**Kick-off memo: driverless reach truck**

Our dealers lose warehouse contracts where racking is worked at night without drivers. They need a driverless reach truck that stores and fetches pallets in high racking. Plan on 200 trucks a year.

**Loads**
- Rated load is 1,600 kg at a 600 mm load centre.
- Pallets are 800 x 1,200 and 1,000 x 1,200 mm, entered from the short side. The truck must carry the narrow one close to the floor with the load drawn in.
- The top beam is at 6,500 mm. Pallets up there weigh up to 1,200 kg; full loads go up to 5,000 mm.
- The load must lean back at least 3° for travel.

**Buildings**
- Doors are 3,700 mm high. Under low ceilings the forks must rise 1,800 mm before the truck gets taller.
- Aisles are 3,400 mm, including 200 mm of manoeuvring room. The truck may be 1,600 mm wide.
- Goods lifts limit the empty truck to 3,800 kg.
- Floors are dry and level, at 10 to 35 °C.

**Performance**
- It lifts the rated load at 200 mm/s or more and travels empty at 1.8 m/s or more.
- It does six hours of mixed work between charges, on the 48 V chargers that our dealers stock.

**Standards and service**
- ISO 3691-4 applies. Forks must fit ISO 2328 class 2A, so that dealers can supply them from stock.
- A dealer's fitters must be able to change the battery without a crane.

**Cost and shop**
Works cost should stay under €48,000. We are steel fabricators with a machine shop. Tooling for the whole truck may cost €40,000, and final assembly has two fitters per truck.

The designer's answer:

**What the racks and doors fix**

The load weighs 1,600 × 9.81 = 15.7 kN and acts 600 mm ahead of the fork face. The hard combination is 6.5 m of lift from a truck that passes a 3.7 m door. Tipping comes next, since the load must go out over the front wheels to enter a rack.

**6.5 m of lift under a 3.7 m door**

A mast stage loses about 850 mm to overlap and feet. Two stages at the full door height would give 2 × 2,850 = 5,700 mm, which is too little. I take three stages, 3,300 mm high. Three strokes of 2,450 mm bring the fork face from 45 to 7,395 mm.

The low ceilings ask for a separate first stroke. A central 63 mm ram lifts the fork carriage through a chain at 2:1 while the mast stays closed. Then two 45 mm rams behind the rails raise the middle stage, and two chains pull up the inner one.

With the middle stage estimated at 305 kg, the inner at 290 and the fork carriage at 240, the main rams need (305 + 2 × 2,130) × 9.81 = 44.8 kN. They give 2 × 1,590 mm² × 18 MPa = 57 kN. The free-lift ram needs about 36 kN and gives 56. It runs at 117 bar against 141, so it moves first without a sequence valve.

The outer rails are channels and the others I sections, all 138 mm deep. The lifting chain pulls 709 mm behind the load, so the carriage puts 15.7 × 0.709 / 2 = 5.6 kNm on each inner rail, or 42 MPa in its full section.

**Reaching into the rack**

One way to reach is a scissors linkage on a fixed mast. Folded, it takes about 300 mm, which brings the aisle to 3,290 mm. That fits, but the linkage rides at fork height, loads the chains and needs two more hoses over the mast.

I move the whole mast 600 mm on a carriage between two legs. Drawn in, the load centre is 244 mm ahead of the load axle. The aisle is 1,840 mm of tail swing, plus 981 to the corner of the wide pallet, plus 200: 3,021 mm.

The front reach rollers carry the tipping moment. With 1.4 t of mast and carriage, each takes (15.7 × 1.314 + 13.7 × 0.51) / 0.525 / 2 = 26 kN. They are 42 mm wide, against 31 in the mast, to spread that on the rail.

The legs stand 920 mm apart inside, so the 800 mm pallet passes with 60 mm a side. The wide one is picked up reached out and carried above the 335 mm wheel hoods.

**Keeping the tail down**

Reached out, the load acts 844 mm ahead of the axle: 1,600 × 0.844 = 1,350 kg·m. The 550 kg battery, 1,005 mm behind it, returns 553. The drive, hydraulics and flame-cut ballast must supply much of the rest. The goods lift limits mass, so all ballast sits behind the battery, where a kilogram counts most.

The empty truck comes to about 3,450 kg: mast and reach carriage 1,400, frame 770, battery 550, ballast 310, all else 420. At the tipping limit the load wheels carry everything: (3,450 + 1,600) / 2 = 2,525 kg each. A load shifted 60 mm sideways adds 1,600 × 60 / 1,188 = 81 kg to one of them, which makes 2,606. At 25 kg per millimetre of width a 100 mm tread would carry only 2,500, so the load wheels are 108 mm wide, for 2,700.

**Leaning the load back**

A tilting fork carriage would add weight and hoses at the top. Tilting the mast needs neither, which serves the cost aim. The mast hangs on two trunnions 860 mm up, and two 50/30 cylinders push its foot 695 mm below them. The load asks for 15.7 × 0.803 = 12.6 kNm; on their weaker stroke the cylinders give 2 × 22.6 × 0.695 = 31.4. The range is 4° back and 2° forward. The price is that one degree moves fully raised forks by 114 mm.

**Forks, side shift and the missing tie**

The fork plate has ISO 2328 class 2A edges. It hangs on a carriage plate and slides 60 mm each way on bronze strips, to correct a pallet that stands off centre. The strips are 280 mm apart and take 15.7 × 0.676 / 0.28 = 38 kN top and bottom. At a friction of 0.15 the shift needs about 14 kN; a 40/20 cylinder gives 16.9.

The carriage runs on four rollers, 400 mm apart in height, at 15.7 × 0.709 / 0.4 / 2 = 14 kN each. Ram and yoke pass between its sides and leave no room for a top tie, so the sides are 30 mm thick with a gusset each.

**One wheel drives and steers**

A bought gearbox with a 343 mm wheel hangs in a slewing bearing. The drive gives 500 Nm. At 2% rolling resistance the laden truck needs 5,050 × 9.81 × 0.02 × 0.1715 = 170 Nm.

Turning on the spot scrubs the tyre. With 60% of the empty truck on it, friction of 0.5 and a 35 mm mean radius, that takes 355 Nm. The servo, through 40:1 and an 18 to 90 tooth pair, is rated at 430.

**Oil, power and lines to the forks**

Lifting the rated load takes 44.8 kN × 0.12 m/s = 5.4 kW at the rams; the pump motor has 8.6. The battery holds 48 V × 400 Ah = 19.2 kWh, which allows 3.2 kW on average for six hours.

Five hoses and two looms cross the reach stroke in an energy chain of 100 mm radius. Grooved pulleys at the mast head carry the lines upward. Hose-burst valves sit in the lift rams, and load-holding valves on the tilt cylinders.

**Seeing people**

One safety scanner looks to the rear, and one stands at each front corner. The corner scanners look out 112 to 142 mm above the floor, over the bumper's 104 mm top. A slack chain lets a spring draw a flag off its sensor, and lowering stops.

**Made without dies**

At 200 a year and €40,000 of tooling, press and injection tools are out. Frame, carriages and ties are mostly S355 plate, cut by laser or plasma and welded. Bearing seats that must line up are cut after welding. Flanks are 2 mm sheet, folded. The top cover and pod are vacuum-formed ABS with 3° of draft. Wheel hubs are sand-cast iron with 4° of draft. The I sections come from their mill cut, notched and drilled. Forks, cylinders, motors and gearbox are bought.

**Building it, and changing the battery**

The chassis is welded, then gets wheels, drive unit, hydraulics, battery, controls and covers. The reach carriage rolls in from the front. The mast is built apart: inner stage into middle from below, both into the outer, then the head rollers, fork carriage and free-lift ram. A crane sets it between the cheeks, and the trunnions go in from outside.

The battery rolls out to the right on two roller tracks. Its two screws are reached from behind and its main plug from the left, so the rear cover and both flanks must come off.

**Check against the brief**

- Rated load, 1,600 kg at 600 mm: met by ram force, 57 kN against 44.8; stability to be tested. Strength at the rails' notches and at the welds of mast and legs isn't shown and must be worked out before release.
- Top beam at 6,500 mm: met, 7,395 mm. Full load is allowed to 5.5 m of lift and 1,400 kg above; both exceed the need.
- Lean back, 3° or more: met, 4°.
- Narrow pallet carried low: met, with the side shift centred; at full shift it has no clearance. The controller must centre the shift before a load is drawn in or lowered between the legs, and hold it there; that lock isn't in the model yet.
- Door, 3,700 mm: met, 3,300 mm upright and about 3,310 tilted.
- Low ceiling, 1,800 mm of lift: met, 2,115 mm before the backrest passes the mast head.
- Aisle, 3,400 mm: met, 3,021 mm. Width, 1,600 mm: met, 1,440 mm over the hood edges.
- Empty mass, 3,800 kg at most: estimated at 3,450 kg; to be weighed. Only above about 3,640 kg would a load wheel pass its rating at the tipping limit with the load shifted sideways.
- Lift speed, 240 mm/s for 200, and travel speed, 2.0 m/s for 1.8: met by rating.
- Six hours' work: to be tested. Chargers: the 48 V match, but the dealers have yet to be asked whether theirs can charge a lithium iron phosphate battery.
- Temperature: to be tested. At 10 °C the free-lift hose may lose 13 bar, over half of the lead that makes its ram move first.
- ISO 3691-4: to be tested. Class 2A hooks: met, but a plain stock fork must first be drilled for its tip sensor and cable duct, so supply straight from stock is missed. Sensor, duct and cable clips must go on carriers bonded to the fork's inner side, where the pallet leaves room, so that the fork stays undrilled; whether the bond outlasts knocks from pallets has to be tried.
- Battery without a crane: met on the truck by its roller tracks, with three covers to take off as its price. A roller table 380 mm high, to receive the 550 kg, still has to be specified.
- Works cost and tooling: not costed. Plate weldments, mast tilt, formed covers and bought drives serve them, but both need a costing against €48,000 and €40,000 before release.
- Two fitters per truck: not shown; the hours and lifting gear for each step must be planned.

The main weakness is stability with the load high. I estimate that the truck stands on a forward slope of about 5.5% reached out, but hard braking would tip it. The controller therefore holds travel to 0.3 m/s above free lift or reached out, and forward tilt to 0.5° above free lift. Low speed alone doesn't prevent tipping: a 5.5% slope equals 0.055 × 9.81 = 0.54 m/s², and with 1,400 kg on the forks the spring brake can reach 100 × 14.5 / 0.1715 / 4,850 = 1.7 m/s². So above free lift the truck travels only with the mast drawn in, and reaches only at a standstill. It drives a pallet the first 600 mm into the rack, and the reach does the rest. Drawn in, with 1,400 kg at the top, I estimate the centre of gravity at 550 mm behind the load axle and 3.7 m up. To tip, it must rise by 550² / (2 × 3,700) = 41 mm; a dead stop from 0.3 m/s raises it by 0.3² / (2 × 9.81) = 0.005 m at most. Within free lift the truck may still travel reached out; the same sum is owed for that case before release.

The model below still has the drilled forks and lacks the side shift's lock; both hold up its release.

design.py (build123d, millimetres) builds the pieces and their assembly, and ends with product, the parts list, where each made piece names the folder of its shop programs. Its other words: bodies: what moves as one, the first standing still; joins: how the copies of a body hold; joints: a tree, each at 0 in the pose drawn; stops: copies that meet at the end of a range; loops: pins that close a linkage; couples: gears, screws, belts and cables; rolls: how it runs on the floor; springs: their two ends; cables: drawn only; order: each copy with the way it comes from, and how far; show: about six seconds of the product at work; along: threaded on before the wire is fixed; carries: the load of its use; yearly: how many are made in a year; spec: the ratings, loads, sizes and flows of such a product; drives: what moves each axis; tools: tool points with their payload. Part 1 of 7:

FILE: design.py
"""Driverless reach truck, 1,600 kg at 600 mm, with a tilting three-stage mast. X forward from the load axle, Y to the left, Z up."""

import math
from functools import cache

from build123d import *


# Chassis
GROUND = 60
HALF = 650
SKIRT_T, SKIRT_TOP = 15, 325
REAR_X, REAR_ANGLE, REAR_FLAT, CORNER_R = -1680, 42, 20, 140  # the bow of the rear
REAR_SIN, REAR_COS = math.sin(math.radians(REAR_ANGLE)), math.cos(math.radians(REAR_ANGLE))
REAR_R = (HALF - REAR_FLAT * REAR_COS - CORNER_R * (1 - REAR_SIN)) / REAR_SIN
CORNER_X = REAR_X + REAR_R * (1 - REAR_COS) + REAR_FLAT * REAR_SIN + CORNER_R * REAR_COS
INSIDE = HALF - SKIRT_T
LEG_TOP, LEG_END, LEG_Y, LEG_T, LEG_TOP_T = 285, 125, 520, 15, 10
LEG_RELIEF_X = -300
LEG_STRIP_X, LEG_STRIP_Y, LEG_STRIP_W, LEG_STRIP_T, LEG_STRIP_SCREWS = (-720, -170), 550, 44, 3, (-690, -340)
LEG_SLOT = (290, 24)  # under the strip, to draw the sensors' leads through the leg
REACH_Z, REACH_RAIL_H = 165, 60
END_T, END_PITCH = 10, 45
BULKHEAD_X, BULKHEAD_T, BULKHEAD_TOP = -1150, 20, 1160
BAY_X = BULKHEAD_X - BULKHEAD_T
DECK_Z, DECK_T = 330, 10
WALL_X, WALL_T = -835, 8
POST_T, FLANK_SCREWS, REAR_COVER_SCREW = 10, [(-1228, 468), (-1228, 917)], (-1322, 405)
BAY_Z, BAY_T = 225, 10
BALLAST_T, BALLAST_Y, BALLAST_GAP = 160, 325, 3  # keeps the drive wheel down with the load reached out
STACK_T, STACK_COUNT, STACK_X, STACK_INSET = 170, 3, -1470, 38  # more ballast, in the rear corners
DRIVE_HALF, DRIVE_CHEEK_T, DRIVE_Z, DRIVE_T = 275, 20, 475, 25
HOSE_WAY, HOSE_WAY_SIZE = (-1445, 426), (42, 56, 12)  # the mast's lines drop behind the tank
CARRIER_SIZE, CARRIER_WALL, CARRIER_R, CARRIER_BEND_X, CARRIER_TRAY_T = (62, 50), 7, 100, -715, 5  # their energy chain, beside the left rail
CARRIER_ENDS, CARRIER_END_L, CARRIER_PITCH = (-1128, -1040), 40, 28  # its fixed and its moving end
LOOM_WAY, BATTERY_WAY, LEG_WAY, RISER = (0, 1115), (310, 1020), (590, 180), (-1225, 606)  # for cables
CONTACT_AT, CONTACT_SIZE, CONTACT_PITCH, CONTACT_GAP = (-873, 205), (114, 76), (100, 62), 40
BUMPER_W, BUMPER_H, BUMPER_Z = 50, 44, 60
BUMPER_SCREWS = (-1250, -750, -250)
BUMPER_SLOT_L = 8.5  # slots along the bumper's carrier take up what its length strays in bending
SCANNER_X, SCANNER_Z, SCANNER_H, SHELF_T, SCANNER_PITCH = -1735, 120, 85, 8, 60
NOSE_X, NOSE_T = SCANNER_X - 55, 50  # the scanner's foot, round which the bumper runs

# Load wheels and their hoods
WHEEL_D, WHEEL_W, WHEEL_Y, HUB_D = 300, 108, 540, 250
AXLE_Z = WHEEL_D / 2
AXLE_PILOT, AXLE_FLANGE, AXLE_FLANGE_T, AXLE_BOLT_R, AXLE_BOLT_ANGLES = 40, 110, 16, 45, (-35, 0, 35)
BEARING_BORE, BEARING_D, BEARING_W, BEARING_AT = 50, 90, 20, (20, 72)  # 6210, from the tyre's inner side
HUB_BORE, HUB_BOSS_D, HUB_RIM_BORE, HUB_WEB_Z, HUB_WEB_T, HUB_DRAFT = 82, 126, 212, 56, 22, 4
AXLE_THREAD, AXLE_NUT_T = 45, 10
HOOD_AT, HOOD_R, HOOD_T, HOOD_LIP, HOOD_HALF, HOOD_CHEEK_T = (-10, 157), 178, 5, 30, 690, 8
HOOD_EDGE_X, HOOD_EDGE_Z, HOOD_EDGE_L, HOOD_EDGE_PITCH, HOOD_EDGE_T = -45, 86, 280, 200, 30
CORNER_SCANNER_AT, CORNER_SCANNER_D, CORNER_SCANNER_H, CORNER_SCANNER_PITCH = (125, HOOD_HALF + 5, GROUND + 10), 50, 80, 34
CORNER_WINDOW = (42, 72)  # it scans over the bumper and the hood's edge, and past the hood's cheek along the whole flank
HOOD_WAY, BUMPER_LEAD_X = (605, 90), -1220  # for the sensors' leads

# Covers
FLANK_T, FRONT_X, FRONT_R, FLANK_TOP = 2, -765, 60, 1180
BLEND_R, BLEND_BACK = 60, 3  # the flank's sloping edges run out level, just short of its bends
RECESS_HALF, NOTCH_Y, TAB_W, TAB_SCREWS, PEG_D = 405, 495, 34, (450, 1140), 10
FLANK_EDGE = [(-1340, 326), (-1330, 640, 3000), (-1290, 1086, 40), (-910, FLANK_TOP - 5, 600)]
VENT_Z, VENT_PITCH, VENT_H, VENT_L, WING_VENT_Y, WALL_VENT_Y = 1024, 23, 7, 150, 497, (-170, 0, 170)
GRILLE_AT, GRILLE_PITCH, GRILLE_HOLE = (-969, 972), 9, 5
PANEL_X, PANEL_Z, PANEL_SIZE, PANEL_PITCH, PANEL_T = -892, 911, (56, 212), (46, 202), 2
BUTTON_Z, BUTTON_HOLE = (980, 934, 888, 842), 22.3
REAR_STOP_Z, STOP_BRACKET, STOP_HOLE = 1000, (70, 80, 5), 56  # the rear stop button stands on steel, and looks through the cover
BOW_W, BOW_T, BOW_END_X, BOW_ANGLES = 25, 12, (-1322, -1297), (15, 37)  # a rib from post to post carries that bracket and the cover's top
COVER_LUG, COVER_LUG_HOLE, COVER_LUG_ANGLE = (30, 40, 8), 25, 15  # two lugs on the skirt hold the cover's foot
REAR_VENT_Z, REAR_VENT_ROWS, REAR_VENT_ANGLES = 270, 9, (1.5, 12.5)  # above the skirt and about the bow's centre
HATCH_X, HATCH_Y, HATCH_D, HATCH_HOLE, HATCH_FLANGE = -985, 350, 200, 211, 240  # over the computer and the safety controller
SHELL, DRAFT, SEAM_Z, LEAN, TUCK_X = 3, 3, 1085, 60, -1245
TOP_Z, TOP_SLOPE, TOP_R, TOP_SCREW_Z = 1318, 12, 58, 1130
PLINTH_X, PLINTH_SIZE, PLINTH_Z = -1115, (310, 340), 1305
POD_X, POD_SIZE, POD_CORNER, POD_SEAM, POD_TOP, POD_R = -1135, (435, 440), 80, 1355, 1560, 45
TRAY_R, TRIM_GAP, REAR_GAP = 30, 0.15, 0.5  # the gaps lie at the covers' cut edges
GASKET_SIZE, GASKET_W, GASKET_T = (270, 300), 20, 1.5
POD_SCREW, POD_FRAME_T, POD_LAMPS = (-1250, 1372), 6, [(-130, 1465), (-102, 1465)]
POD_POST_D, POD_POSTS, POD_WAY = 20, [(x, y) for x in (-1130, -1050) for y in (-110, 110)], (-1090, 0)
LASER_X, LASER_D, LASER_HOLE, LASER_PITCH, LASER_DOWEL = -1160, 100, 102, 84, 4
LASER_SEAT, LASER_SLOT_L = LASER_DOWEL + 0.02, 5  # a hole in the laser's foot centres it on one dowel, and a slot clocks it on the other

# Drive and steering
STEER_X, DRIVE_WHEEL_D, DRIVE_WHEEL_W, WHEEL_BOLT_R = -1420, 343, 140, 45
GEARBOX_TOP, LAYSHAFT_Y, HELICAL_RATIO, BEVEL_RATIO = 405, 125, 3.625, 4
MODULE, RING_TEETH, PINION_TEETH, GEAR_T, BACKLASH, RING_BORE = 4, 90, 18, 25, 0.2, 200
SLEW_BORE, SLEW_RACE, SLEW_D, SLEW_H, SLEW_STEP, SLEW_INNER_R, SLEW_OUTER_R = RING_BORE, 290, 370, 40, 8, 122, 168
SLEW_RECESS, SLEW_PLAY, SEAT_PLAY = 3, 0.2, 0.04  # recess and spigots put bearing, gear, gearbox and both motors on their centres
PINION_ANGLE, PINION_BORE, KEY_W, END_WASHER_T = 247.5, 30, 8, 4
PINION_DISTANCE = MODULE * (RING_TEETH + PINION_TEETH) / 2
PINION_AT = (STEER_X + PINION_DISTANCE * math.cos(math.radians(PINION_ANGLE)), PINION_DISTANCE * math.sin(math.radians(PINION_ANGLE)))
MOTOR_Z = DRIVE_Z + DRIVE_T
MOTOR_L, MOTOR_FLANGE_T, MOTOR_BOLT_R, MOTOR_SPIGOT, SHIELD_H = 330, 15, 120, 170, 80
BRAKE_D, BRAKE_H, BRAKE_BOLT_R = 190, 73, 85
SERVO_BOLT_R, SERVO_SPIGOT, SERVO_FLANGE_T, SERVO_NOSE = 54, 70, 12, 58

# Hydraulic supply, battery and controls
PUMP_AT, PUMP_SHELF, PUMP_SHELF_T, PUMP_SHELF_Z, MOUNT_PITCH, MOUNT_H, PUMP_BOLT_PITCH = (-1335, -430), (220, 250), 8, 530, 176, 30, 106
TANK_SIZE, TANK_Y, TANK_R, TANK_WALL = (250, 250, 540), 455, 40, 5
TANK_X, TANK_Z = BAY_X - TANK_SIZE[0] / 2, BAY_Z + BAY_T
FILTER_AT, FILLER_AT, TANK_HOLE, SUCTION_L = (-35, -35), (-35, 55), 40, 480
STRAP_Z, STRAP_T, STRAP_W, STRAP_PITCH, STRAP_GAP = 600, 2, 40, 300, 1
VALVE_AT, VALVE_PITCH = (480, 940), (220, 70)
BATTERY_SIZE, BATTERY_SCREWS = (290, 1180, 600), [(-305, 720), (305, 720)]
BED_X, BED_SIZE, BED_ROLLER, BED_PITCH, BED_SCREW_PITCH, BED_STOP_H = (-1100, -910), (60, 1170, 40), 30, 65, 1040, 70  # two roller tracks and an end stop
BATTERY_Z, PULL_EYE_Z = DECK_Z + DECK_T + BED_SIZE[2], 100
PLUG_X, PLUG_Y, PLUG_Z, PLUG_SIZE, PLUG_IN = -940, 260, 1005, (70, 38, 140), 40  # main plug on the left, charging plug on the right
ISOLATOR_AT, ISOLATOR_PITCH, ISOLATOR_RISE, ISOLATOR_KNOB = (595, 1030), 64, 38, 44
FANS, FAN_SIZE, FAN_PITCH, FAN_T, FAN_GUARD_T = [(-60, 1030), (60, 1030)], 80, 71.5, 25, 1.6
CONTROL_Z, CONTROL_SIZE, CONTROL_T, CONTROL_PITCH = 800, (540, 560), 10, (510, 530)
AIR_GAP, AIR_BAR_W, AIR_SEAL_H, SINK_Z, SINK_SIZE, SINK_BASE, SINK_PITCH = 25, 30, 10, 675, (470, 230, 23), 6, (200, 60)  # the fans blow down between control plate and bulkhead
FOOT_T = 8
# on the control plate: place across and up, and the pitch of the screws
TRACTION_INVERTER, PUMP_INVERTER = ((0, 675), (145, 210)), ((-180, 675), (145, 210))
CONTACTOR, FUSE = ((180, 620), (90, 0)), ((180, 740), (130, 0))
BRANCH_FUSES = [((y, 813), (62, 0)) for y in (137, -112)]  # converter, steering drive
KEY_FUSE, KEY_RELAY = (((y, BRANCH_FUSES[0][0][1]), BRANCH_FUSES[0][1]) for y in (54, -29))
SERVO_DRIVE, CONVERTER = ((-165, 930), (0, 170)), ((-10, 930), (0, 170))
BOARD_AT, BOARD_SIZE, BOARD_PITCH, BOARD_T, STANDOFF_H = (160, 930), (140, 100), (130, 90), 1.6, 10
BOARD_SUPPLY, BOARD_CAN, BOARD_FAN, BOARD_COILS = (61, -26), (61, 0), (61, 26), [(-61, 15 * k) for k in range(-2, 3)]
# on the top deck: place and screw pitch
COMPUTER, SAFETY_CONTROLLER, RADIO = ((-980, -290), (0, 220)), ((-980, 290), (0, 200)), ((-940, 0), (0, 130))
TOP_DECK_T, SOCKET_PITCH, SOCKET_ROW, COMPUTER_SOCKETS = 8, 28, 7, 6

# Mast rails and rollers
MAST_TOP, MAST_FOOT, MAST_HALF = 3300, 70, 345
RAIL_X, RAIL_DEEP, CHANNEL_H, FLANGE_T, FLANGE_W, WEB_T = -490, 138, 45, 15, 70, 12
RAIL_ROOT = 3
STAGGER, ROLLER_ROOM, MITRE = 20, 38, 50
RAIL_REAR, RAIL_MID, TRACK = RAIL_X - RAIL_DEEP, RAIL_X - RAIL_DEEP / 2, RAIL_DEEP - 2 * FLANGE_T
MIDDLE_Y = MAST_HALF - FLANGE_T - ROLLER_ROOM - WEB_T / 2
INNER_Y = MIDDLE_Y - ROLLER_ROOM - WEB_T
INNER_FOOT = 140
ROLLER_D, ROLLER_W, ROLLER_EDGE, STUD_D, STUD_L, STUD_SPIGOT, STUD_SPIGOT_L = 107.5, 31, 3, 50, 30, 40, 11.5
ROLLER_GAP = 2  # from each roller to the web of its track
STUD_COLLAR = ROLLER_ROOM - ROLLER_W - ROLLER_GAP
REACH_ROLLER_W, REACH_ROLLER_EDGE = 42, 2  # 26 kN on each front one: they bear on the rail with their whole width
THRUST_D, THRUST_H, THRUST_ROLLER, THRUST_W, THRUST_PLAY = 34, 20, 20, 14, 0.3  # a side roller in each stud's end runs on the web
SHIM_T = 1  # shims under the side rollers, and rollers in steps of 0.5, are chosen at assembly for 0.2 to 0.5 of play
HEAD_ROLLER_Z, MIDDLE_ROLLER_Z, INNER_ROLLER_Z, ROLLER_NOTCH = 3245, 125, 215, 60
PLAY, CUT_PLAY, END_PLAY = 0.2, 0.5, 0.8  # in a drilled hole, in a cut hole, and along a pin between welded lugs
WASHER_T = 1.6
EDGE_BREAK = 0.25  # cut edges that lie open to the hand are dressed with flap disc and hand countersink before welding and coating

# Outer mast
TIE_T, TIE_H, TIE_Z, TIE_NOSE_X, TIE_TAIL_X = 25, 140, (2255, 2678), -567, -880
TOP_TIE_H, TOP_TIE_NOSE_X, TOP_TIE_TAIL_X = 210, -612, -960
BAR_T, BAR_H, BAR_X, TOP_BAR_AT, BAR_DROP = 20, 80, -815, (-860, 3170), 22
FOOT_X, FOOT_H, FOOT_PLATE_T, WAIST_Z = -775, 180, 20, 430
TILT_Z, BOSS_D, BOSS_L, BUSH_D, TRUNNION_D, CAP_D, CAP_T, CAP_PITCH = 860, 110, 15, 55, 50, 140, 20, (80, 50)
TILT_WASHER, TILT_SHIM_D, TILT_PLAY = (78, 2), 62, 0.3  # thrust washers, and shims chosen at assembly, take up what the two weldments stray
GUARD_T, GUARD_FOOT, GUARD_SCREWS, GUARD_PLUG = 6, 2890, [(-750, 3122), (-648, 3122)], (-707, 2908)
TILT_SENSOR_AT, TILT_SENSOR_PITCH = (-555, 2905), 60
MAIN_RAM_AT, MAIN_TUBE, MAIN_ROD, MAIN_BARREL_L, MAIN_STROKE = (-715, 300), 65, 45, 2660, 2450
STAY_T, STAY_Z = 15, TIE_Z[1] - BAR_DROP + BAR_H / 2
HEIGHT_SENSOR_AT, WIRE_SENSOR_PITCH = (-712, 181), 96  # one on each side
MANIFOLD_Z, JUNCTION_SIZE, JUNCTION_SCREWS = 267, (190, 110, 36), [(-80, -39), (80, -39)]

# Middle and inner mast
HEAD_T, HEAD_REAR, HEAD_FOOT, HEAD_BAR_H, PAD_T = 15, -830, 2890, 200, 20
CHAIN_Y, MAIN_PULLEY_AT, PULLEY_PITCH_R, PULLEY_R, PULLEY_W = 250, (-728, 3170), 60, 68, 41  # 34 between the flanges, for leaf chain ISO 4347 LH1244 (BL644)
PULLEY_PIN, PULLEY_BUSH, PULLEY_LUG_T, PULLEY_FLANGE = 35, 39, 10, 3.5
PIN_HEAD_D, PIN_HEAD_T, PIN_SINK_D = 42, 3, 43  # the main pins' heads lie sunk in the lugs, close by which the inner ties pass
CHAIN_TREAD, CHAIN_W = PULLEY_PITCH_R - 9, 31
HOSE_Y, MAIN_HOSE_R, MAIN_HOSE_RIM, HOSE_PULLEY_W = 300, 62, 72, 39.5
HOSE_GROOVE, LOOM_GROOVE = (-4.75, 25, 7), (13.5, 7.5, 3.5)  # place across a pulley or clamp, width, and depth under the line's middle
CLAMP_SIZE, CLAMP_PITCH, CLAMP_PLATE_T, CLAMP_Y = (64, 20, 10), 50, 5, -58
MAIN_KEEPER_Z = MAIN_PULLEY_AT[1] + MAIN_HOSE_RIM + 7  # a bolt over the pulleys keeps chain and hoses on them
FOOT_BAR_Z, FOOT_BAR_PITCH = 120, 40
INNER_TIE_T, INNER_TIE_H, INNER_TIE_X, INNER_TIE_Z = 12, 110, -750, (280, 1400, 2180, 2630, 3190)
BEAM_T, LUG_T = 40, 20
ANCHOR_Z = INNER_TIE_Z[0] + 20
ANCHOR_RISE, ANCHOR_H, ANCHOR_SHANK, ANCHOR_NUT_T = 25, 45, 90, 14.8  # the nuts even out the chains and take up their stretch
# One anchor of each chain is sprung. A taut chain holds its sleeve against the plate; a slack one lets the spring draw the flag off its sensor
SLACK_TRAVEL, SLACK_SLEEVE, SLACK_SENSOR_Y, FLAG_W, FLAG_T = 8, (17, 25, 28), 30, 36, 6
SPRING_WIRE, SPRING_D, SPRING_COILS, SPRING_FREE = 3.5, 36, 3, 48  # 180 to 300 N: over the chain's weight, and far under the empty carriage's
SENSOR_D, SENSOR_L, SENSOR_GAP, SENSOR_NUT_T = 12, 60, 2, 4
FREE_RAM_X, FREE_TUBE, FREE_ROD, FREE_BARREL_L, FREE_STROKE = -525, 78, 63, 1450, 1225
FREE_RAM_Z, FREE_STAY_Z, YOKE_Z, YOKE_T, YOKE_GAP = INNER_FOOT + BEAM_T, 1450, 1660, 10, PULLEY_W + 1
FREE_PULLEY_Z, HOSE_PULLEY_AT, HOSE_PULLEY_R, HOSE_PIN, HOSE_PIN_THREAD = 1770, (-507, 1945), 78, 16, 18
HEAD_HOSE_R, CHAIN_KEEPER_Z = HOSE_PULLEY_R - 9, FREE_PULLEY_Z + PULLEY_R + 5
HOSE_KEEPER_R, HOSE_KEEPER_ANGLE, HOSE_KEEPER_L = HOSE_PULLEY_R + 8, 55, 42
STOP_X, STOP_SIZE, STOP_PITCH, STOP_GAP = -665, (56, 60, 30), 28, 10  # the carriage meets two blocks just above full free lift
RAM_BASE, RAM_PORT_Z, PISTON_L = 70, 50, 30  # the solid base holds the port and its hose-burst valve

# Reach carriage and tilt
REACH_STROKE, CHEEK_Y, CHEEK_T, REACH_ROLLERS = 600, 366, 25, (-545, -1070)
CHEEK_OUTLINE = [(-1125, 70), (-495, 70), (-495, 700, 400), (-502, 910, 25), (-725, 910, 40), (-800, 250, 30), (-1125, 250, 15)]
CROSS_X, CROSS_T, CROSS_TOP, FLOOR_T, FLOOR_END = -1100, 20, 250, 15, -815
REACH_RAM_Y, REACH_RAM_REAR, REACH_BRACKET_X, REACH_FLANGE_T, REACH_FLANGE_PITCH = 290, -1595, -825, 15, 90
TILT_RANGE, TILT_RAM_Y, TILT_CLOSED, TILT_STROKE = (-4, 2), 150, 218, 80
EYE_D, EYE_W, EYE_PIN, EYE_LUG_T, EYE_REACH, EYE_NECK = 50, 30, 25, 15, 40, 30
TILT_BASE_X, TILT_ROD_X, REACH_PIN_X = CROSS_X + EYE_REACH, FOOT_X - EYE_REACH, REACH_BRACKET_X - EYE_REACH
REACH_SENSOR_X, HOME_SENSOR_AT = -1000, (-80, 180)

# Fork carriage, side shift and forks
FORK_X, FORK_T, FORK_W, FORK_Y, FORK_Z, FORK_END, FORK_TOP, FORK_TIP_T, FORK_TAPER_X = -356, 40, 100, 245, 5, 610, 520, 30, 100
TIP_L, TIP_NOSE_T, TIP_BASE, TIP_PITCH = 60, 12, 12, 64
PLATE_H, PLATE_LIFT, PLATE_T, LIP_T, LIP_ANGLE, HOOK_LIP, NOTCH_W, NOTCH_H = 407, 76, 20, 16, 20, 14, 16, 13  # ISO 2328 class 2A
LIP_TAN = math.tan(math.radians(LIP_ANGLE))
LIP_H = (PLATE_T - LIP_T) / LIP_TAN
PLATE_X, PLATE_Z, PLATE_HALF = FORK_X - FORK_T, FORK_Z + PLATE_LIFT, 345
PLATE_TOP, PLATE_REAR = PLATE_Z + PLATE_H, PLATE_X - PLATE_T
NOTCH_PITCH, FORK_STOP_AT = 70, (320, 450)
FORK_HOOK_GAP, TIP_WAY_L, LATCH_THREAD, LATCH_PIN = 0.5, 45, 20, 15
DUCT_SIZE, DUCT_X, DUCT_Z, DUCT_SCREWS, CLIP_Z = (26, 8, 2), (-340, FORK_END), 30, (-85, 220, 525), (190, 450)
SLIDE, SHIFT, SLIDE_PAD_L, SLIDE_PAD_W, SLIDE_PAD_T, SLIDE_PAD_HOLES = 0.4, 60, 240, 20, 6, (-55, 75)
CARRIAGE_X, CARRIAGE_T, CARRIAGE_HALF, CARRIAGE_Z = PLATE_REAR - SLIDE_PAD_T - SLIDE, 20, 280, (125, 425)
CARRIAGE_REAR = CARRIAGE_X - CARRIAGE_T
SIDE_T, SIDE_Y, CARRIAGE_ROLLERS = 30, INNER_Y - WEB_T / 2 - ROLLER_ROOM, (305, 705)
SIDE_REAR, SIDE_RELIEF_X, SIDE_RELIEF_R = -630, -500, 35  # each side sweeps round the upper hook in one wide radius
GUSSET_Z, GUSSET_T, GUSSET_Y, GUSSET_X = 375, 15, 80, -600  # they brace the sides, for the ram and its yoke leave no room for a tie
HOOK_Y, HOOK_L, HOOK_T, HOOK_DEEP, HOOK_BEVEL = 160, SLIDE_PAD_L - 2 * SHIFT, 30, 52, 6
HOOK_THROAT, HOOK_DROP = CARRIAGE_T + 2 * (SLIDE_PAD_T + SLIDE), SLIDE_PAD_T + SLIDE_PAD_W
LOW_HOOK_L, LOW_HOOK_T, LOW_HOOK_DEEP, HOOK_PITCH, LOW_NIPPLE_Y = 60, 18, 44, 32, 105
LOW_HOOK_THROAT, HOOK_SCREW_Z = HOOK_THROAT - SLIDE_PAD_T + SLIDE, CARRIAGE_Z[0] - SLIDE - LOW_HOOK_T / 2
SHIFT_RAM_AT, SHIFT_TUBE, SHIFT_EYE_Y, SHIFT_EYE_D, SHIFT_EYE_W = (-456, 250), 50, 136, 48, 20
SHIFT_FLOAT, SHIFT_STUD_D, SHIFT_SPIGOT = 1, 44, 30  # both eyes turn and float on studs, so that the pads' play and wear put no side load on the rod
FREE_ANCHOR_Z = 360
HOSE_SHELF_X, HOSE_SHELF_Z, HOSE_SHELF_T = -480, 560, 8
HUB_AT, HUB_PLATE_T, HUB_PLATE_SCREWS = (-425, 615), 4, [(-484, 625), (-484, 670)]
REST_T, REST_W, REST_X, REST_HALF, REST_TOP, REST_R, REST_BAR_Z, REST_BAR_Y = 10, 45, -423, 475, 1185, 90, 720, 288
REST_KNEE, REST_POST, REST_FOOT, REST_BOLTS = 510, (36, 20, 180), 280, (308, 435)
HUB_PITCH = (34, 14)
CAMERA_Z, CAMERA_PITCH, VISOR_Z, VISOR_PITCH, VISOR_T = 165, 96, 222, 60, 3

# Standard screws, grade 8.8 (10.9 at axles, drive and trunnions), set with thread-locker: thread -> head diameter (across flats on hexagons) and height
HEXAGON = {5: (8, 3.5), 6: (10, 4), 8: (13, 5.3), 10: (16, 6.4), 12: (18, 7.5), 16: (24, 10)}
SOCKET = {3: (5.5, 3), 4: (7, 4), 5: (8.5, 5), 6: (10, 6), 8: (13, 8), 10: (16, 10), 12: (18, 12), 16: (24, 16)}
BUTTON = {3: (5.7, 1.65), 4: (7.6, 2.2), 5: (9.5, 2.75), 6: (10.5, 3.3), 8: (14, 4.4)}
CLEAR = {3: 3.4, 4: 4.5, 5: 5.5, 6: 6.6, 8: 9, 10: 11, 12: 13.5, 16: 17.5}
CIRCLIP = {25: (23.9, 1.2, 32), 35: (33, 1.5, 44)}  # DIN 471: groove, thickness, outside

PX, NX, PY, NY, UP, DOWN = (1, 0, 0), (-1, 0, 0), (0, 1, 0), (0, -1, 0), (0, 0, 1), (0, 0, -1)
SIDES = (-1, 1)  # right, left
CUT = Mode.SUBTRACT


# Features and places


def outline(corners):
    """A face through corners (x, y) or (x, y, radius)."""
    face = Face(Wire.make_polygon([c[:2] for c in corners]))
    for x, y, radius in (c for c in corners if len(c) > 2):
        face = face.fillet_2d(radius, [face.vertices().sort_by_distance((x, y, 0))[0]])
    return face if face.normal_at().Z > 0 else -face


def strip(path, thickness):
    """The section of folded or bent stock: path is one face of it, and the metal lies to the right."""
    points = [Vector(*p[:2]) for p in path]
    ways = [(b - a).normalized() for a, b in zip(points, points[1:])]
    back = []
    for p, point, before, after in zip(path, points, [ways[0], *ways], [*ways, ways[-1]]):
        spot = point + (before + after).cross(Vector(UP)) * thickness / (1 + before.dot(after))
        back.append((spot.X, spot.Y, *(r + math.copysign(thickness, before.cross(after).Z) for r in p[2:])))
    return outline([*path, *back[::-1]])


def both_halves(half):
    """Corners on the +x side, and their images."""
    return [*half, *((-c[0], *c[1:]) for c in half[::-1])]


def grid(centre, pitch):
    """Four places at the corners of pitch, or two if one pitch is 0."""
    return sorted({(centre[0] + u * pitch[0] / 2, centre[1] + v * pitch[1] / 2) for u in SIDES for v in SIDES})


def ring(radius, count, start=0, centre=(0, 0)):
    angles = [math.radians(start + 360 * k / count) for k in range(count)]
    return [(centre[0] + radius * math.cos(a), centre[1] + radius * math.sin(a)) for a in angles]


def area(x0, x1, y0, y1, radius=0, mode=Mode.ADD):
    add(outline([(x, y, radius) if radius else (x, y) for x, y in ((x0, y0), (x1, y0), (x1, y1), (x0, y1))]), mode=mode)


def circles(centres, diameter, mode=CUT):
    with Locations(*centres):
        Circle(diameter / 2, mode=mode)


def block(x0, x1, y0, y1, z0, z1, mode=Mode.ADD):
    with Locations(((x0 + x1) / 2, (y0 + y1) / 2, (z0 + z1) / 2)):
        Box(abs(x1 - x0), abs(y1 - y0), abs(z1 - z0), mode=mode)


def rods(starts, way, diameter, length, mode=Mode.ADD):
    with Locations(*(toward(p, way) for p in starts)):
        Cylinder(diameter / 2, length, align=(Align.CENTER, Align.CENTER, Align.MIN), mode=mode)


def holes(mouths, way, diameter, depth):
    rods(mouths, way, diameter, depth, CUT)


def countersinks(mouths, way, thread, depth):
    """For ISO 10642 heads."""
    holes(mouths, way, CLEAR[thread], depth)
    with Locations(*(toward(p, way) for p in mouths)):
        Cone(1.12 * thread, thread / 2, 0.62 * thread, align=(Align.CENTER, Align.CENTER, Align.MIN), mode=CUT)


def break_edges(part, thickness):
    """Chamfers the outline of a flat or bent plate on both sides: round all faces that are wider than it is thick."""
    skin = part.faces().filter_by(lambda face: 2 * face.area / face.outer_wire().length > thickness)
    rims = [edge for face in skin for edge in face.outer_wire().edges()]
    chamfer([edge for edge in rims if rims.count(edge) == 1], EDGE_BREAK)


def turned(profile):
    """Revolves corners (diameter, z) about Z."""
    revolve(Plane.XZ * outline([(c[0] / 2, *c[1:]) for c in profile]), Axis.Z)


def toward(point, way, x_dir=None):
    return Location(Plane(point, x_dir=x_dir, z_dir=way))


def lengthwise(y):
    """For a plate drawn in the truck's x and z, with its thickness from y toward the right."""
    return Location(Plane.XZ.offset(-y))


def pair(y, thickness):
    """Right and left copies of such a plate, their inner faces y from the middle."""
    return [lengthwise(-y), lengthwise(y + thickness)]


def crosswise(x):
    """For a plate drawn in the truck's y and z, with its thickness from x forward."""
    return Location(Plane.YZ.offset(x))


def mirrored(part, about=Plane.XY):
    with BuildPart() as image:
        add(part.mirror(about))
    return image.part


def hood_x(radius, z):
    """Where a circle about the hood's centre passes height z at the rear."""
    return HOOD_AT[0] - math.sqrt(radius**2 - (z - HOOD_AT[1]) ** 2)


def plan(inset, front, front_r=0):
    """The body seen from above, from its bowed rear to x = front."""
    radius, corner, half = REAR_R - inset, CORNER_R - inset, HALF - inset
    bow = Vector(REAR_X + REAR_R - radius * REAR_COS, radius * REAR_SIN)
    flat = bow + Vector(REAR_SIN, REAR_COS) * REAR_FLAT
    with BuildSketch() as body:
        with BuildLine():
            Polyline((CORNER_X, -half), (front, -half), (front, half), (CORNER_X, half))
            RadiusArc((CORNER_X, half), flat, -corner)
            Line(flat, bow)
            ThreePointArc(bow, (REAR_X + inset, 0), (bow.X, -bow.Y))
            Line((bow.X, -bow.Y), (flat.X, -flat.Y))
            RadiusArc((flat.X, -flat.Y), (CORNER_X, -half), -corner)
        make_face()
        if front_r:
            fillet(body.vertices().group_by(Axis.X)[-1], front_r)
    return body.face()


# Chassis: S355 plate, MAG welded


def make_skirt(dressed=True):
    with BuildPart() as skirt:
        with BuildSketch(Plane.XY.offset(GROUND)):
            add(plan(0, 0))
            add(plan(SKIRT_T, 0), mode=CUT)
        extrude(amount=SKIRT_TOP - GROUND)
        with BuildSketch(Plane.XZ):  # falls to the legs, and ends against the hoods
            add(outline([(SLOPE_X, SKIRT_TOP), (FRONT_X - FRONT_R, LEG_TOP), (0, LEG_TOP), (0, SKIRT_TOP)]))
            circles([HOOD_AT], 2 * HOOD_R, Mode.ADD)
            area(HOOD_AT[0] - HOOD_R, 0, 0, HOOD_AT[1])
        extrude(amount=HALF, both=True, mode=CUT)
        with BuildSketch(Plane.XZ.offset(INSIDE)):
            with Locations(CONTACT_AT):
                RectangleRounded(CONTACT_PITCH[0] - 16, CONTACT_PITCH[1] - 8, 8)
            circles(grid(CONTACT_AT, CONTACT_PITCH), 5, Mode.ADD)
        extrude(amount=SKIRT_T, mode=CUT)
        for point, way in BUMPER_FIXINGS[:-1]:
            holes([point], -Vector(way), 6, SKIRT_T + 1)
        holes([(REAR_X, 0, SCANNER_Z + 30)], PX, 16, SKIRT_T + 1)
        holes([(BUMPER_LEAD_X, -HALF, BUMPER_Z + BUMPER_H / 2)], PY, 16, SKIRT_T)
        if dressed:
            break_edges(skirt.part, SKIRT_T)
    return skirt.part


SLOPE_X = -1330
BUMPER_FIXINGS = [((x, s * HALF, BUMPER_Z + BUMPER_H / 2), (0, s, 0)) for s in SIDES for x in BUMPER_SCREWS] + [((NOSE_X, 0, BUMPER_Z + BUMPER_H / 2), NX)]
RAIL_LOW, RAIL_HIGH = REACH_Z - RAIL_DEEP / 2, REACH_Z + RAIL_DEEP / 2
AXLE_BOLTS = [p for angle in AXLE_BOLT_ANGLES for p in ring(AXLE_BOLT_R, 2, angle)]
AXLE_SCREWS = [(x, AXLE_Z + z) for x, z in AXLE_BOLTS]
LOOM_WAYS = [LOOM_WAY, BATTERY_WAY, (-BATTERY_WAY[0], BATTERY_WAY[1])]
END_SCREWS = [REACH_Z + k * END_PITCH for k in (-1, 0, 1)]
FAN_SCREWS = [p for fan in FANS for p in grid(fan, (FAN_PITCH, FAN_PITCH))]
BED_SCREWS = [p for x in BED_X for p in grid((x, 0), (0, BED_SCREW_PITCH))]
CARRIER_Y, CARRIER_Z = HOSE_WAY[1], GROUND + CARRIER_TRAY_T + CARRIER_SIZE[1] / 2  # the middle of its lower run
CARRIER_SIDES = (CARRIER_Y - CARRIER_SIZE[0] / 2, CARRIER_Y + CARRIER_SIZE[0] / 2)
CARRIER_SEATS = (GROUND + CARRIER_TRAY_T, GROUND + CARRIER_TRAY_T + 2 * CARRIER_R)


def skirt_top(x):
    return SKIRT_TOP + (LEG_TOP - SKIRT_TOP) * (x - SLOPE_X) / (FRONT_X - FRONT_R - SLOPE_X)


def keyhole(centre, diameter):
    """The way for the reach cylinder and its feed pipe."""
    circles([centre], diameter)
    area(centre[0] - 14, centre[0] + 14, centre[1], centre[1] + diameter / 2 + 22, 10, CUT)


def make_bulkhead(dressed=True):
    with BuildPart() as bulkhead:
        with BuildSketch():
            ear = [(top_side(z, SHELL), z) for z in (SEAM_Z + 15, BULKHEAD_TOP)]
            add(outline(both_halves([(INSIDE, GROUND), (INSIDE, SEAM_Z + 5), *ear])))
            keyhole((REACH_RAM_Y, REACH_Z), 64)
            area(*CARRIER_SIDES, 0, CARRIER_Z + CARRIER_SIZE[1] / 2, 10, CUT)
            circles(LOOM_WAYS, 50)
            circles([(s * LEG_WAY[0], LEG_WAY[1]) for s in SIDES], 40)
            circles(FANS, FAN_SIZE - 4)
            circles(FAN_SCREWS, 4)
            circles(grid(ISOLATOR_AT, (0, ISOLATOR_PITCH)), 6)
            circles(grid((REACH_RAM_Y, REACH_Z), (REACH_FLANGE_PITCH, REACH_FLANGE_PITCH)), 12)
            circles([*grid(VALVE_AT, VALVE_PITCH), *grid((TANK_Y, STRAP_Z), (STRAP_PITCH, 0))], 8)
            circles(BATTERY_SCREWS, CLEAR[12])
        extrude(amount=BULKHEAD_T)
        for s in SIDES:
            holes([(s * top_side(TOP_SCREW_Z, SHELL), TOP_SCREW_Z, BULKHEAD_T / 2)], (-s * DRAFT_COS, -DRAFT_SIN, 0), 6, 20)
        if dressed:
            break_edges(bulkhead.part, BULKHEAD_T)
    return bulkhead.part


def make_leg_plate(dressed=True):
    with BuildPart() as plate:
        with BuildSketch():
            under = LEG_TOP - LEG_TOP_T
            add(outline([(BULKHEAD_X, GROUND), (LEG_RELIEF_X, GROUND, 20), (LEG_RELIEF_X + 40, RAIL_LOW, 20), (LEG_END, RAIL_LOW), (LEG_END, RAIL_HIGH),
                         (hood_x(HOOD_R, RAIL_HIGH), RAIL_HIGH), (hood_x(HOOD_R, RAIL_HIGH), under), (WALL_X, under), (WALL_X, DECK_Z), (BULKHEAD_X, DECK_Z)]))
            circles([(0, AXLE_Z)], AXLE_PILOT + 2 * CUT_PLAY)
            circles(AXLE_SCREWS, CLEAR[10])
        extrude(amount=LEG_T)
        if dressed:
            break_edges(plate.part, LEG_T)
    return plate.part


def make_leg_top():
    with BuildPart() as top:
        with BuildSketch():
            area(WALL_X, hood_x(HOOD_R, LEG_TOP - LEG_TOP_T), 0, INSIDE - LEG_Y)
            circles([(x, LEG_STRIP_Y - LEG_Y) for x in LEG_STRIP_SCREWS], 6)
            with Locations((sum(LEG_STRIP_SCREWS) / 2, LEG_STRIP_Y - LEG_Y)):
                SlotOverall(*LEG_SLOT, mode=CUT)
        extrude(amount=LEG_TOP_T)
    return top.part


def make_leg_strip(dressed=True):
    with BuildPart() as lid:
        with BuildSketch():
            area(*LEG_STRIP_X, -LEG_STRIP_W / 2, LEG_STRIP_W / 2, 5)
            circles([(x, 0) for x in LEG_STRIP_SCREWS], CLEAR[6])
        extrude(amount=LEG_STRIP_T)
        if dressed:
            break_edges(lid.part, LEG_STRIP_T)
    return lid.part


def channel(height):
    """The rolled section of reach rails and outer mast rails, its back on the origin."""
    half = RAIL_DEEP / 2
    return outline(both_halves([(half, 0), (half, height), (half - FLANGE_T, height), (half - FLANGE_T, FLANGE_T)]))


@cache
def make_reach_rail_right():
    with BuildPart() as rail:
        extrude(Plane.YZ.offset(BULKHEAD_X) * channel(REACH_RAIL_H), LEG_END - BULKHEAD_X, dir=PX)
        holes([(0, REACH_Z - AXLE_Z, 0)], UP, AXLE_PILOT, FLANGE_T)
        countersinks([(x, REACH_Z - z, FLANGE_T) for x, z in AXLE_SCREWS], DOWN, 10, FLANGE_T)
        holes([(LEG_END, REACH_Z - z, FLANGE_T / 2) for z in END_SCREWS], NX, 6, 20)
    return rail.part


def make_reach_rail_left():
    return mirrored(make_reach_rail_right(), Plane.XZ)


def make_rail_end():
    with BuildPart() as end:
        with BuildSketch():
            area(-LEG_T, REACH_RAIL_H, -RAIL_DEEP / 2, RAIL_DEEP / 2, 5)
            circles([(FLANGE_T / 2, z - REACH_Z) for z in END_SCREWS], CLEAR[6])
        extrude(amount=END_T)
    return end.part


@cache
def make_hood_right(dressed=True):
    inner = HOOD_R - HOOD_T
    seat = 180 - math.degrees(math.asin((RAIL_HIGH - HOOD_AT[1]) / inner))  # where the band lands on the rail
    with BuildPart() as hood:
        for end, start, width in ((seat, 0, REACH_RAIL_H + LEG_T), (180, REACH_RAIL_H + LEG_T, HOOD_HALF - LEG_Y - LEG_T)):
            with BuildSketch(Plane.XY.offset(start)):
                with BuildLine():
                    inside, outside = (CenterArc(HOOD_AT, r, HOOD_LIP, end - HOOD_LIP) for r in (inner, HOOD_R))
                    Line(inside @ 0, outside @ 0)
                    Line(inside @ 1, outside @ 1)
                make_face()
                if end == 180:
                    area(HOOD_AT[0] - HOOD_R, HOOD_AT[0] - inner, GROUND, HOOD_AT[1])
            extrude(amount=width)
        holes([(HOOD_AT[0] - HOOD_R, HOOD_WAY[1], HOOD_WAY[0] - LEG_Y + REACH_RAIL_H)], PX, 16, HOOD_T)
        if dressed:
            break_edges(hood.part, HOOD_T)
    return hood.part


def make_hood_left(dressed=True):
    return mirrored(make_hood_right(dressed))


HOOD_FRONT = HOOD_AT[0] + (HOOD_R - HOOD_T) * math.cos(math.radians(HOOD_LIP))
SCANNER_NOTCH_X = CORNER_SCANNER_AT[0] - CORNER_SCANNER_D / 2 - 3


def make_hood_cheek(dressed=True):
    inner = HOOD_R - HOOD_T
    with BuildPart() as cheek:
        with BuildSketch():
            circles([HOOD_AT], 2 * inner, Mode.ADD)
            area(HOOD_AT[0] - inner, HOOD_FRONT, GROUND, HOOD_AT[1])
            area(HOOD_AT[0] - inner, HOOD_FRONT, CORNER_SCANNER_AT[2], 2 * HOOD_R, mode=Mode.INTERSECT)
            area(SCANNER_NOTCH_X, HOOD_R, 0, CORNER_SCANNER_AT[2] + CORNER_SCANNER_H + 6, 5, CUT)
            circles(grid((HOOD_EDGE_X, HOOD_EDGE_Z), (HOOD_EDGE_PITCH, 0)), 5)
        extrude(amount=HOOD_CHEEK_T)
        if dressed:
            break_edges(cheek.part, HOOD_CHEEK_T)
    return cheek.part


def make_scanner_lug():
    """Welded under the hood's cheek; the corner scanner stands on it."""
    front, half = CORNER_SCANNER_D / 2 + 2, CORNER_SCANNER_D / 2 - 3
    with BuildPart() as lug:
        with BuildSketch():
            add(outline([(-4 * half, -half, 8), (front, -half, 20), (front, half, 20), (-4 * half, half, 8)]))
        extrude(amount=SHELF_T)
        countersinks([(x, y, 0) for x, y in grid((0, 0), (CORNER_SCANNER_PITCH, 0))], UP, 4, SHELF_T)
    return lug.part


def make_hood_segment():
    with BuildPart() as segment:
        with BuildSketch():
            circles([HOOD_AT], 2 * (HOOD_R - HOOD_T), Mode.ADD)
            area(-2 * HOOD_R, LEG_END, RAIL_HIGH, 2 * HOOD_R, mode=Mode.INTERSECT)
        extrude(amount=HOOD_T)
    return segment.part


def make_battery_deck():
    with BuildPart() as deck:
        with BuildSketch():
            area(BULKHEAD_X, WALL_X, -INSIDE, INSIDE)
            circles(BED_SCREWS, 8)
        extrude(amount=DECK_T)
    return deck.part


def make_battery_stop():
    return flat_bar(BAR_T, BED_STOP_H, 120)


def make_carrier_tray(dressed=True):
    """The energy chain's lower run lies on it."""
    with BuildPart() as tray:
        with BuildSketch():
            add(outline([(BULKHEAD_X, CARRIER_SIDES[0]), (CARRIER_BEND_X + REACH_STROKE / 2 - 10, CARRIER_SIDES[0], 20), (CARRIER_BEND_X + REACH_STROKE / 2 - 10, LEG_Y), (BULKHEAD_X, LEG_Y)]))
            circles(grid((CARRIER_ENDS[0], CARRIER_Y), (0, CARRIER_PITCH)), 6)
        extrude(amount=CARRIER_TRAY_T)
        if dressed:
            break_edges(tray.part, CARRIER_TRAY_T)
    return tray.part


def make_air_bar():
    """Holds the control plate off the bulkhead, and closes the air's way at the side."""
    with BuildPart() as bar:
        Box(AIR_GAP, AIR_BAR_W, CONTROL_SIZE[1])
        holes([(-AIR_GAP / 2, 0, s * CONTROL_PITCH[1] / 2) for s in SIDES], PX, 8, AIR_GAP)
    return bar.part


def vents(centres):
    with Locations(*centres):
        SlotOverall(VENT_L, VENT_H, mode=CUT)


TAB_Y = RECESS_HALF - TAB_W / 2 - FLANK_T


def make_front_wall():
    with BuildPart() as wall:
        with BuildSketch():
            add(outline(both_halves([(INSIDE, DECK_Z + DECK_T), (INSIDE, SEAM_Z), (RECESS_HALF - 4, SEAM_Z), (RECESS_HALF - 4, FLANK_TOP, 4)])))
            vents([(y, VENT_Z + k * VENT_PITCH) for y in WALL_VENT_Y for k in range(2)])
            vents([(s * WING_VENT_Y, VENT_Z + k * VENT_PITCH) for s in SIDES for k in range(2)])
            circles([(s * TAB_Y, z) for s in SIDES for z in TAB_SCREWS], 6)
        extrude(amount=WALL_T)
    return wall.part


def make_top_deck():
    with BuildPart() as deck:
        with BuildSketch():
            area(BULKHEAD_X, WALL_X - WALL_T, 60 - INSIDE, INSIDE - 60)
            circles([p for unit in (COMPUTER, SAFETY_CONTROLLER, RADIO) for p in grid(*unit)], 6)
        extrude(amount=TOP_DECK_T)
    return deck.part


def make_cover_post():
    with BuildPart() as post:
        with BuildSketch():
            add(outline([(SLOPE_X, SKIRT_TOP), (BULKHEAD_X, skirt_top(BULKHEAD_X)), (BULKHEAD_X, SEAM_Z - 5), (TUCK_X - 20, SEAM_Z - 5, 20), (TUCK_X - 20, 520, 40), (SLOPE_X, 430, 20)]))
            circles([*FLANK_SCREWS, REAR_COVER_SCREW], 6)
        extrude(amount=POST_T)
    return post.part


def make_flank_pad():
    """Holds the flank off the post, so that the rear cover slides in between them."""
    return sleeve(CLEAR[6], 24, SHELL)


POD_FRAME_Z = POD_TOP - SHELL - POD_FRAME_T


def make_pod_post():
    with BuildPart() as post:
        rods([(0, 0, 0)], UP, POD_POST_D, POD_FRAME_Z - SEAM_Z)
        holes([(0, 0, POD_FRAME_Z - SEAM_Z)], DOWN, 6, 20)
    return post.part


def make_drive_cheek():
    with BuildPart() as cheek:
        with BuildSketch():
            add(outline([(BAY_X, BAY_Z), (BAY_X, DRIVE_Z), (STEER_X - 170, DRIVE_Z), (STEER_X - 195, SKIRT_TOP), (STEER_X - 195, BAY_Z)]))
        extrude(amount=DRIVE_CHEEK_T)
    return cheek.part


def make_bay_floor():
    with BuildPart() as floor:
        with BuildSketch():
            add(plan(SKIRT_T, BAY_X))
            area(REAR_X, BAY_X, DRIVE_HALF, HALF, mode=Mode.INTERSECT)
            area(REACH_RAM_REAR + 10, REACH_RAM_REAR + 100, 0, REACH_RAM_Y + 16, 10, CUT)  # hoses and leads to what lies below
            circles([RISER], 40)
            with Locations(HOSE_WAY):
                RectangleRounded(*HOSE_WAY_SIZE, mode=CUT)
        extrude(amount=BAY_T)
    return floor.part

def ballast(slotted, dressed):
    with BuildPart() as weight:
        with BuildSketch():
            add(plan(SKIRT_T + BALLAST_GAP, BAY_X))
            area(REAR_X, BAY_X, BALLAST_Y, HALF, mode=Mode.INTERSECT)
            area(RISER[0] - 35, BULKHEAD_X, LEG_WAY[0] - 30, HALF + 20, 15, CUT)  # the leads from the leg rise here
            if slotted:
                area(HOSE_WAY[0] - HOSE_WAY_SIZE[0] / 2 - 5, BULKHEAD_X, CARRIER_SIDES[0] - 2, CARRIER_SIDES[1] + 2, 12, CUT)  # for the mast's lines
        extrude(amount=BALLAST_T)
        if dressed:
            chamfer([*weight.faces().filter_by(Plane.XY).edges(), *weight.edges().filter_by(Axis.Z).group_by(Axis.Y)[0]], EDGE_BREAK)
    return weight.part


def make_ballast_right(dressed=True):
    return ballast(False, dressed)


def make_ballast_left(dressed=True):
    return ballast(True, dressed)


def make_corner_ballast():
    with BuildPart() as weight:
        with BuildSketch() as corner:
            add(plan(STACK_INSET, BAY_X))
            area(REAR_X, STACK_X, BALLAST_Y - 10, HALF, mode=Mode.INTERSECT)
            fillet(corner.vertices(), 6)
        extrude(amount=STACK_T)
    return weight.part


SLEW_SCREWS, GEAR_SCREWS = ring(SLEW_OUTER_R, 8), ring(SLEW_INNER_R, 8, 22.5)
MOTOR_SCREWS, SERVO_SCREWS, BRAKE_SCREWS = ring(MOTOR_BOLT_R, 4, 45), ring(SERVO_BOLT_R, 4, 22.5), ring(BRAKE_BOLT_R, 3, 90)


SERVO_SEAT = (PINION_AT[0] - STEER_X, PINION_AT[1])
DRIVE_CLAMPS = [(x, s * 225) for x in (30, 215) for s in SIDES]  # hold it on the mill


def make_drive_plate(stock=0):
    """stock is left in the bores for milling; the blank has no recess."""
    with BuildPart() as plate:
        with BuildSketch():
            front = BAY_X - STEER_X
            add(outline([(front, -DRIVE_HALF), (front, DRIVE_HALF), (-170, DRIVE_HALF, 20), (-215, 120, 100), (-215, -120, 100), (-170, -DRIVE_HALF, 20)]))
            circles([(0, 0)], MOTOR_SPIGOT + SEAT_PLAY - 2 * stock)
            circles([SERVO_SEAT], SERVO_SPIGOT + SEAT_PLAY - 2 * stock)
            circles(SLEW_SCREWS, CLEAR[12])
            circles(MOTOR_SCREWS, 12)
            circles([(SERVO_SEAT[0] + x, SERVO_SEAT[1] + y) for x, y in SERVO_SCREWS], 8)
            circles(DRIVE_CLAMPS, CLEAR[6])
        extrude(amount=DRIVE_T)
        if not stock:
            holes([(0, 0, 0)], UP, SLEW_D + SLEW_PLAY, SLEW_RECESS)
    return plate.part


def nose(grow=0):
    """The scanner's bracket seen from above, from inside the skirt on."""
    face = outline([(REAR_X + 20, -110), (REAR_X + 20, 110), (NOSE_X, 50, 40), (NOSE_X, -50, 40)])
    return Face(face.outer_wire().offset_2d(grow)) if grow else face


def make_scanner_shelf():
    with BuildPart() as shelf:
        with BuildSketch():
            add(nose())
            add(plan(0, 0), mode=CUT)
        extrude(amount=SHELF_T)
    return shelf.part


def make_scanner_foot():
    with BuildPart() as foot:
        with BuildSketch():
            add(nose())
            add(plan(0, 0), mode=CUT)
            circles(grid((SCANNER_X, 0), (0, SCANNER_PITCH)), CLEAR[6])
        extrude(amount=NOSE_T)
        holes([Vector(BUMPER_FIXINGS[-1][0]) - Vector(0, 0, SCANNER_Z - NOSE_T)], PX, 6, 20)
    return foot.part


MOUNTS = grid((0, 0), (MOUNT_PITCH, MOUNT_PITCH))


def make_pump_shelf():
    with BuildPart() as shelf:
        with BuildSketch():
            RectangleRounded(*PUMP_SHELF, 5)
            circles([(0, 0)], 180)
            circles(MOUNTS, 8)
        extrude(amount=PUMP_SHELF_T)
    return shelf.part


def make_pump_shelf_leg():
    half, height = PUMP_SHELF[0] / 2 - 5, PUMP_SHELF_Z - PUMP_SHELF_T - TANK_Z
    with BuildPart() as leg:
        with BuildSketch():
            area(-half, half, 0, height)
            add(outline(both_halves([(35, 60, 12), (70, height - 50, 12)])), mode=CUT)
        extrude(amount=PUMP_SHELF_T)
    return leg.part


# Load wheels: z runs outward from the tyre's inner side

AXLE_SEAT = LEG_Y + LEG_T - WHEEL_Y
AXLE_NUT_Z = BEARING_AT[1] + BEARING_W


def make_stub_axle():
    # the pilot enters the rail by 7, so that the wheel can come out past the corner scanner's lug
    pilot_end, flange, tip = AXLE_SEAT - LEG_T - 7, AXLE_SEAT + AXLE_FLANGE_T, AXLE_NUT_Z + AXLE_NUT_T + 4
    pilot, journal = AXLE_PILOT - PLAY, BEARING_BORE + 0.01  # k5
    with BuildPart() as axle:
        turned([(0, pilot_end), (pilot - 2, pilot_end), (pilot, pilot_end + 1), (pilot, AXLE_SEAT), (AXLE_FLANGE, AXLE_SEAT), (AXLE_FLANGE, flange),
                (60, flange, 2), (60, BEARING_AT[0]), (journal, BEARING_AT[0]), (journal, AXLE_NUT_Z - 2), (journal - 2, AXLE_NUT_Z - 1),
                (AXLE_THREAD - 3, AXLE_NUT_Z - 1), (AXLE_THREAD - 3, AXLE_NUT_Z + 2),
                (AXLE_THREAD, AXLE_NUT_Z + 2), (AXLE_THREAD, tip - 1.5), (AXLE_THREAD - 3, tip), (0, tip)])
        holes([(x, z - AXLE_Z, AXLE_SEAT) for x, z in AXLE_SCREWS], UP, 10, AXLE_FLANGE_T)
    return axle.part


def hub_dish(rim_z, boss_z):
    """The cast hollow on one side of the web, from the rim's face to the boss's."""
    web = HUB_WEB_Z + math.copysign(HUB_WEB_T / 2, rim_z - HUB_WEB_Z)
    draft = lambda z: 2 * abs(z - web) * math.tan(math.radians(HUB_DRAFT))
    return [(HUB_RIM_BORE + draft(rim_z), rim_z), (HUB_RIM_BORE, web, 8), (HUB_BOSS_D, web, 8), (HUB_BOSS_D - draft(boss_z), boss_z)]


def make_wheel_hub():
    near, far = BEARING_AT
    seat = BEARING_D - 0.02  # N7
    with BuildPart() as hub:
        turned([(HUB_D - 3, 0), (HUB_D, 3), (HUB_D, WHEEL_W - 3), (HUB_D - 3, WHEEL_W), *hub_dish(WHEEL_W, far + BEARING_W), (seat + 2, far + BEARING_W), (seat, far + BEARING_W - 1),
                (seat, far), (HUB_BORE, far), (HUB_BORE, near + BEARING_W), (seat, near + BEARING_W), (seat, near + 1), (seat + 2, near), *hub_dish(0, near)[::-1]])
    return hub.part


def make_bearing_spacer():
    with BuildPart() as spacer:
        length = BEARING_AT[1] - BEARING_AT[0] - BEARING_W
        turned([(BEARING_BORE + 0.5, 0), (59, 0), (59, length), (BEARING_BORE + 0.5, length)])
    return spacer.part


def make_tyre():
    with BuildPart() as tyre:
        turned([(HUB_D + 0.04, 0), (WHEEL_D - 4, 0), (WHEEL_D, 8, 10), (WHEEL_D, WHEEL_W - 8, 10), (WHEEL_D - 4, WHEEL_W), (HUB_D + 0.04, WHEEL_W)])
    return tyre.part


def sleeve(bore, outside, length, edge=0):
    with BuildPart() as part:
        turned([(bore, 0), (outside, 0), (outside, length), (bore, length)])
        if edge:
            chamfer(part.edges().filter_by(GeomType.CIRCLE), edge)
    return part.part


def make_bearing_inner():
    return sleeve(BEARING_BORE, 64, BEARING_W, 1)


def make_bearing_outer():
    with BuildPart() as outer:  # with its seals
        turned([(64.1, 1), (78, 1), (78, 0), (BEARING_D, 0, 1), (BEARING_D, BEARING_W, 1), (78, BEARING_W), (78, BEARING_W - 1), (64.1, BEARING_W - 1)])
    return outer.part


def make_axle_nut():
    with BuildPart() as nut:
        turned([(AXLE_THREAD, 0), (56, 0), (65, 2), (65, AXLE_NUT_T), (AXLE_THREAD, AXLE_NUT_T)])
        with PolarLocations(32.5, 4):
            Box(5, 6, 3 * AXLE_NUT_T, mode=CUT)
    return nut.part


# Covers

DRAFT_SIN, DRAFT_COS = math.sin(math.radians(DRAFT)), math.cos(math.radians(DRAFT))
DRAFT_TAN = DRAFT_SIN / DRAFT_COS
GRILLE = [(GRILLE_AT[0] + GRILLE_PITCH * (i + j / 2), GRILLE_AT[1] + GRILLE_PITCH * j * math.sin(math.pi / 3)) for i in range(-5, 6) for j in range(-5, 6) if i * i + i * j + j * j <= 19]
PANEL_SCREWS = grid((PANEL_X, PANEL_Z), PANEL_PITCH)


@cache
def flank(dressed):
    """The right flank before its controls are cut in: side, rolled corner, wing, return and tab."""
    fold, tab = 2 * FLANK_T, WALL_X + FLANK_T
    path = [(TUCK_X - 110, -HALF), (FRONT_X, -HALF, FRONT_R), (FRONT_X, -RECESS_HALF + FLANK_T, fold), (tab, -RECESS_HALF + FLANK_T, fold - FLANK_T), (tab, -RECESS_HALF + TAB_W + FLANK_T)]
    with BuildPart() as cover:
        extrude(strip(path[::-1], FLANK_T), FLANK_TOP)
        with BuildSketch(Plane.XZ):
            low = [(FRONT_X + 1, LEG_TOP + 1), (FRONT_X - FRONT_R - BLEND_BACK, LEG_TOP + 1, BLEND_R), (SLOPE_X, SKIRT_TOP + 1, BLEND_R)]
            add(outline([*FLANK_EDGE, (WALL_X - BLEND_BACK, FLANK_TOP, BLEND_R), (FRONT_X + 1, FLANK_TOP), *low]))
        extrude(amount=HALF + 1, mode=Mode.INTERSECT)
        block(WALL_X - 1, FRONT_X + 1, -NOTCH_Y, 0, 0, DECK_Z, CUT)
        with BuildSketch(Plane.YZ.offset(FRONT_X)):
            with Locations(*[(-WING_VENT_Y, VENT_Z + k * VENT_PITCH) for k in range(3)]):
                SlotOverall(VENT_L, VENT_H)
        extrude(amount=-FLANK_T, mode=CUT)
        holes([(x, -HALF, z) for x, z in FLANK_SCREWS], PY, CLEAR[6], FLANK_T)
        holes([(WALL_X, -TAB_Y, TAB_SCREWS[1])], PX, CLEAR[6], FLANK_T)
        with BuildSketch(Plane.XZ.offset(HALF)):  # clears the rear cover's screw
            with Locations((REAR_COVER_SCREW[0] - 20, REAR_COVER_SCREW[1])):
                SlotCenterToCenter(40, 19)
        extrude(amount=-FLANK_T, mode=CUT)
        with BuildSketch(Plane.YZ.offset(WALL_X)):  # slides over the peg behind the reach cheek
            with Locations((20 - TAB_Y, TAB_SCREWS[0])):
                SlotCenterToCenter(40, PEG_D + CUT_PLAY)
        extrude(amount=FLANK_T, mode=CUT)
        if dressed:
            break_edges(cover.part, FLANK_T)
            chamfer(cover.faces().sort_by(Axis.X)[-1].inner_wires().edges(), EDGE_BREAK)  # the vents
    return cover.part
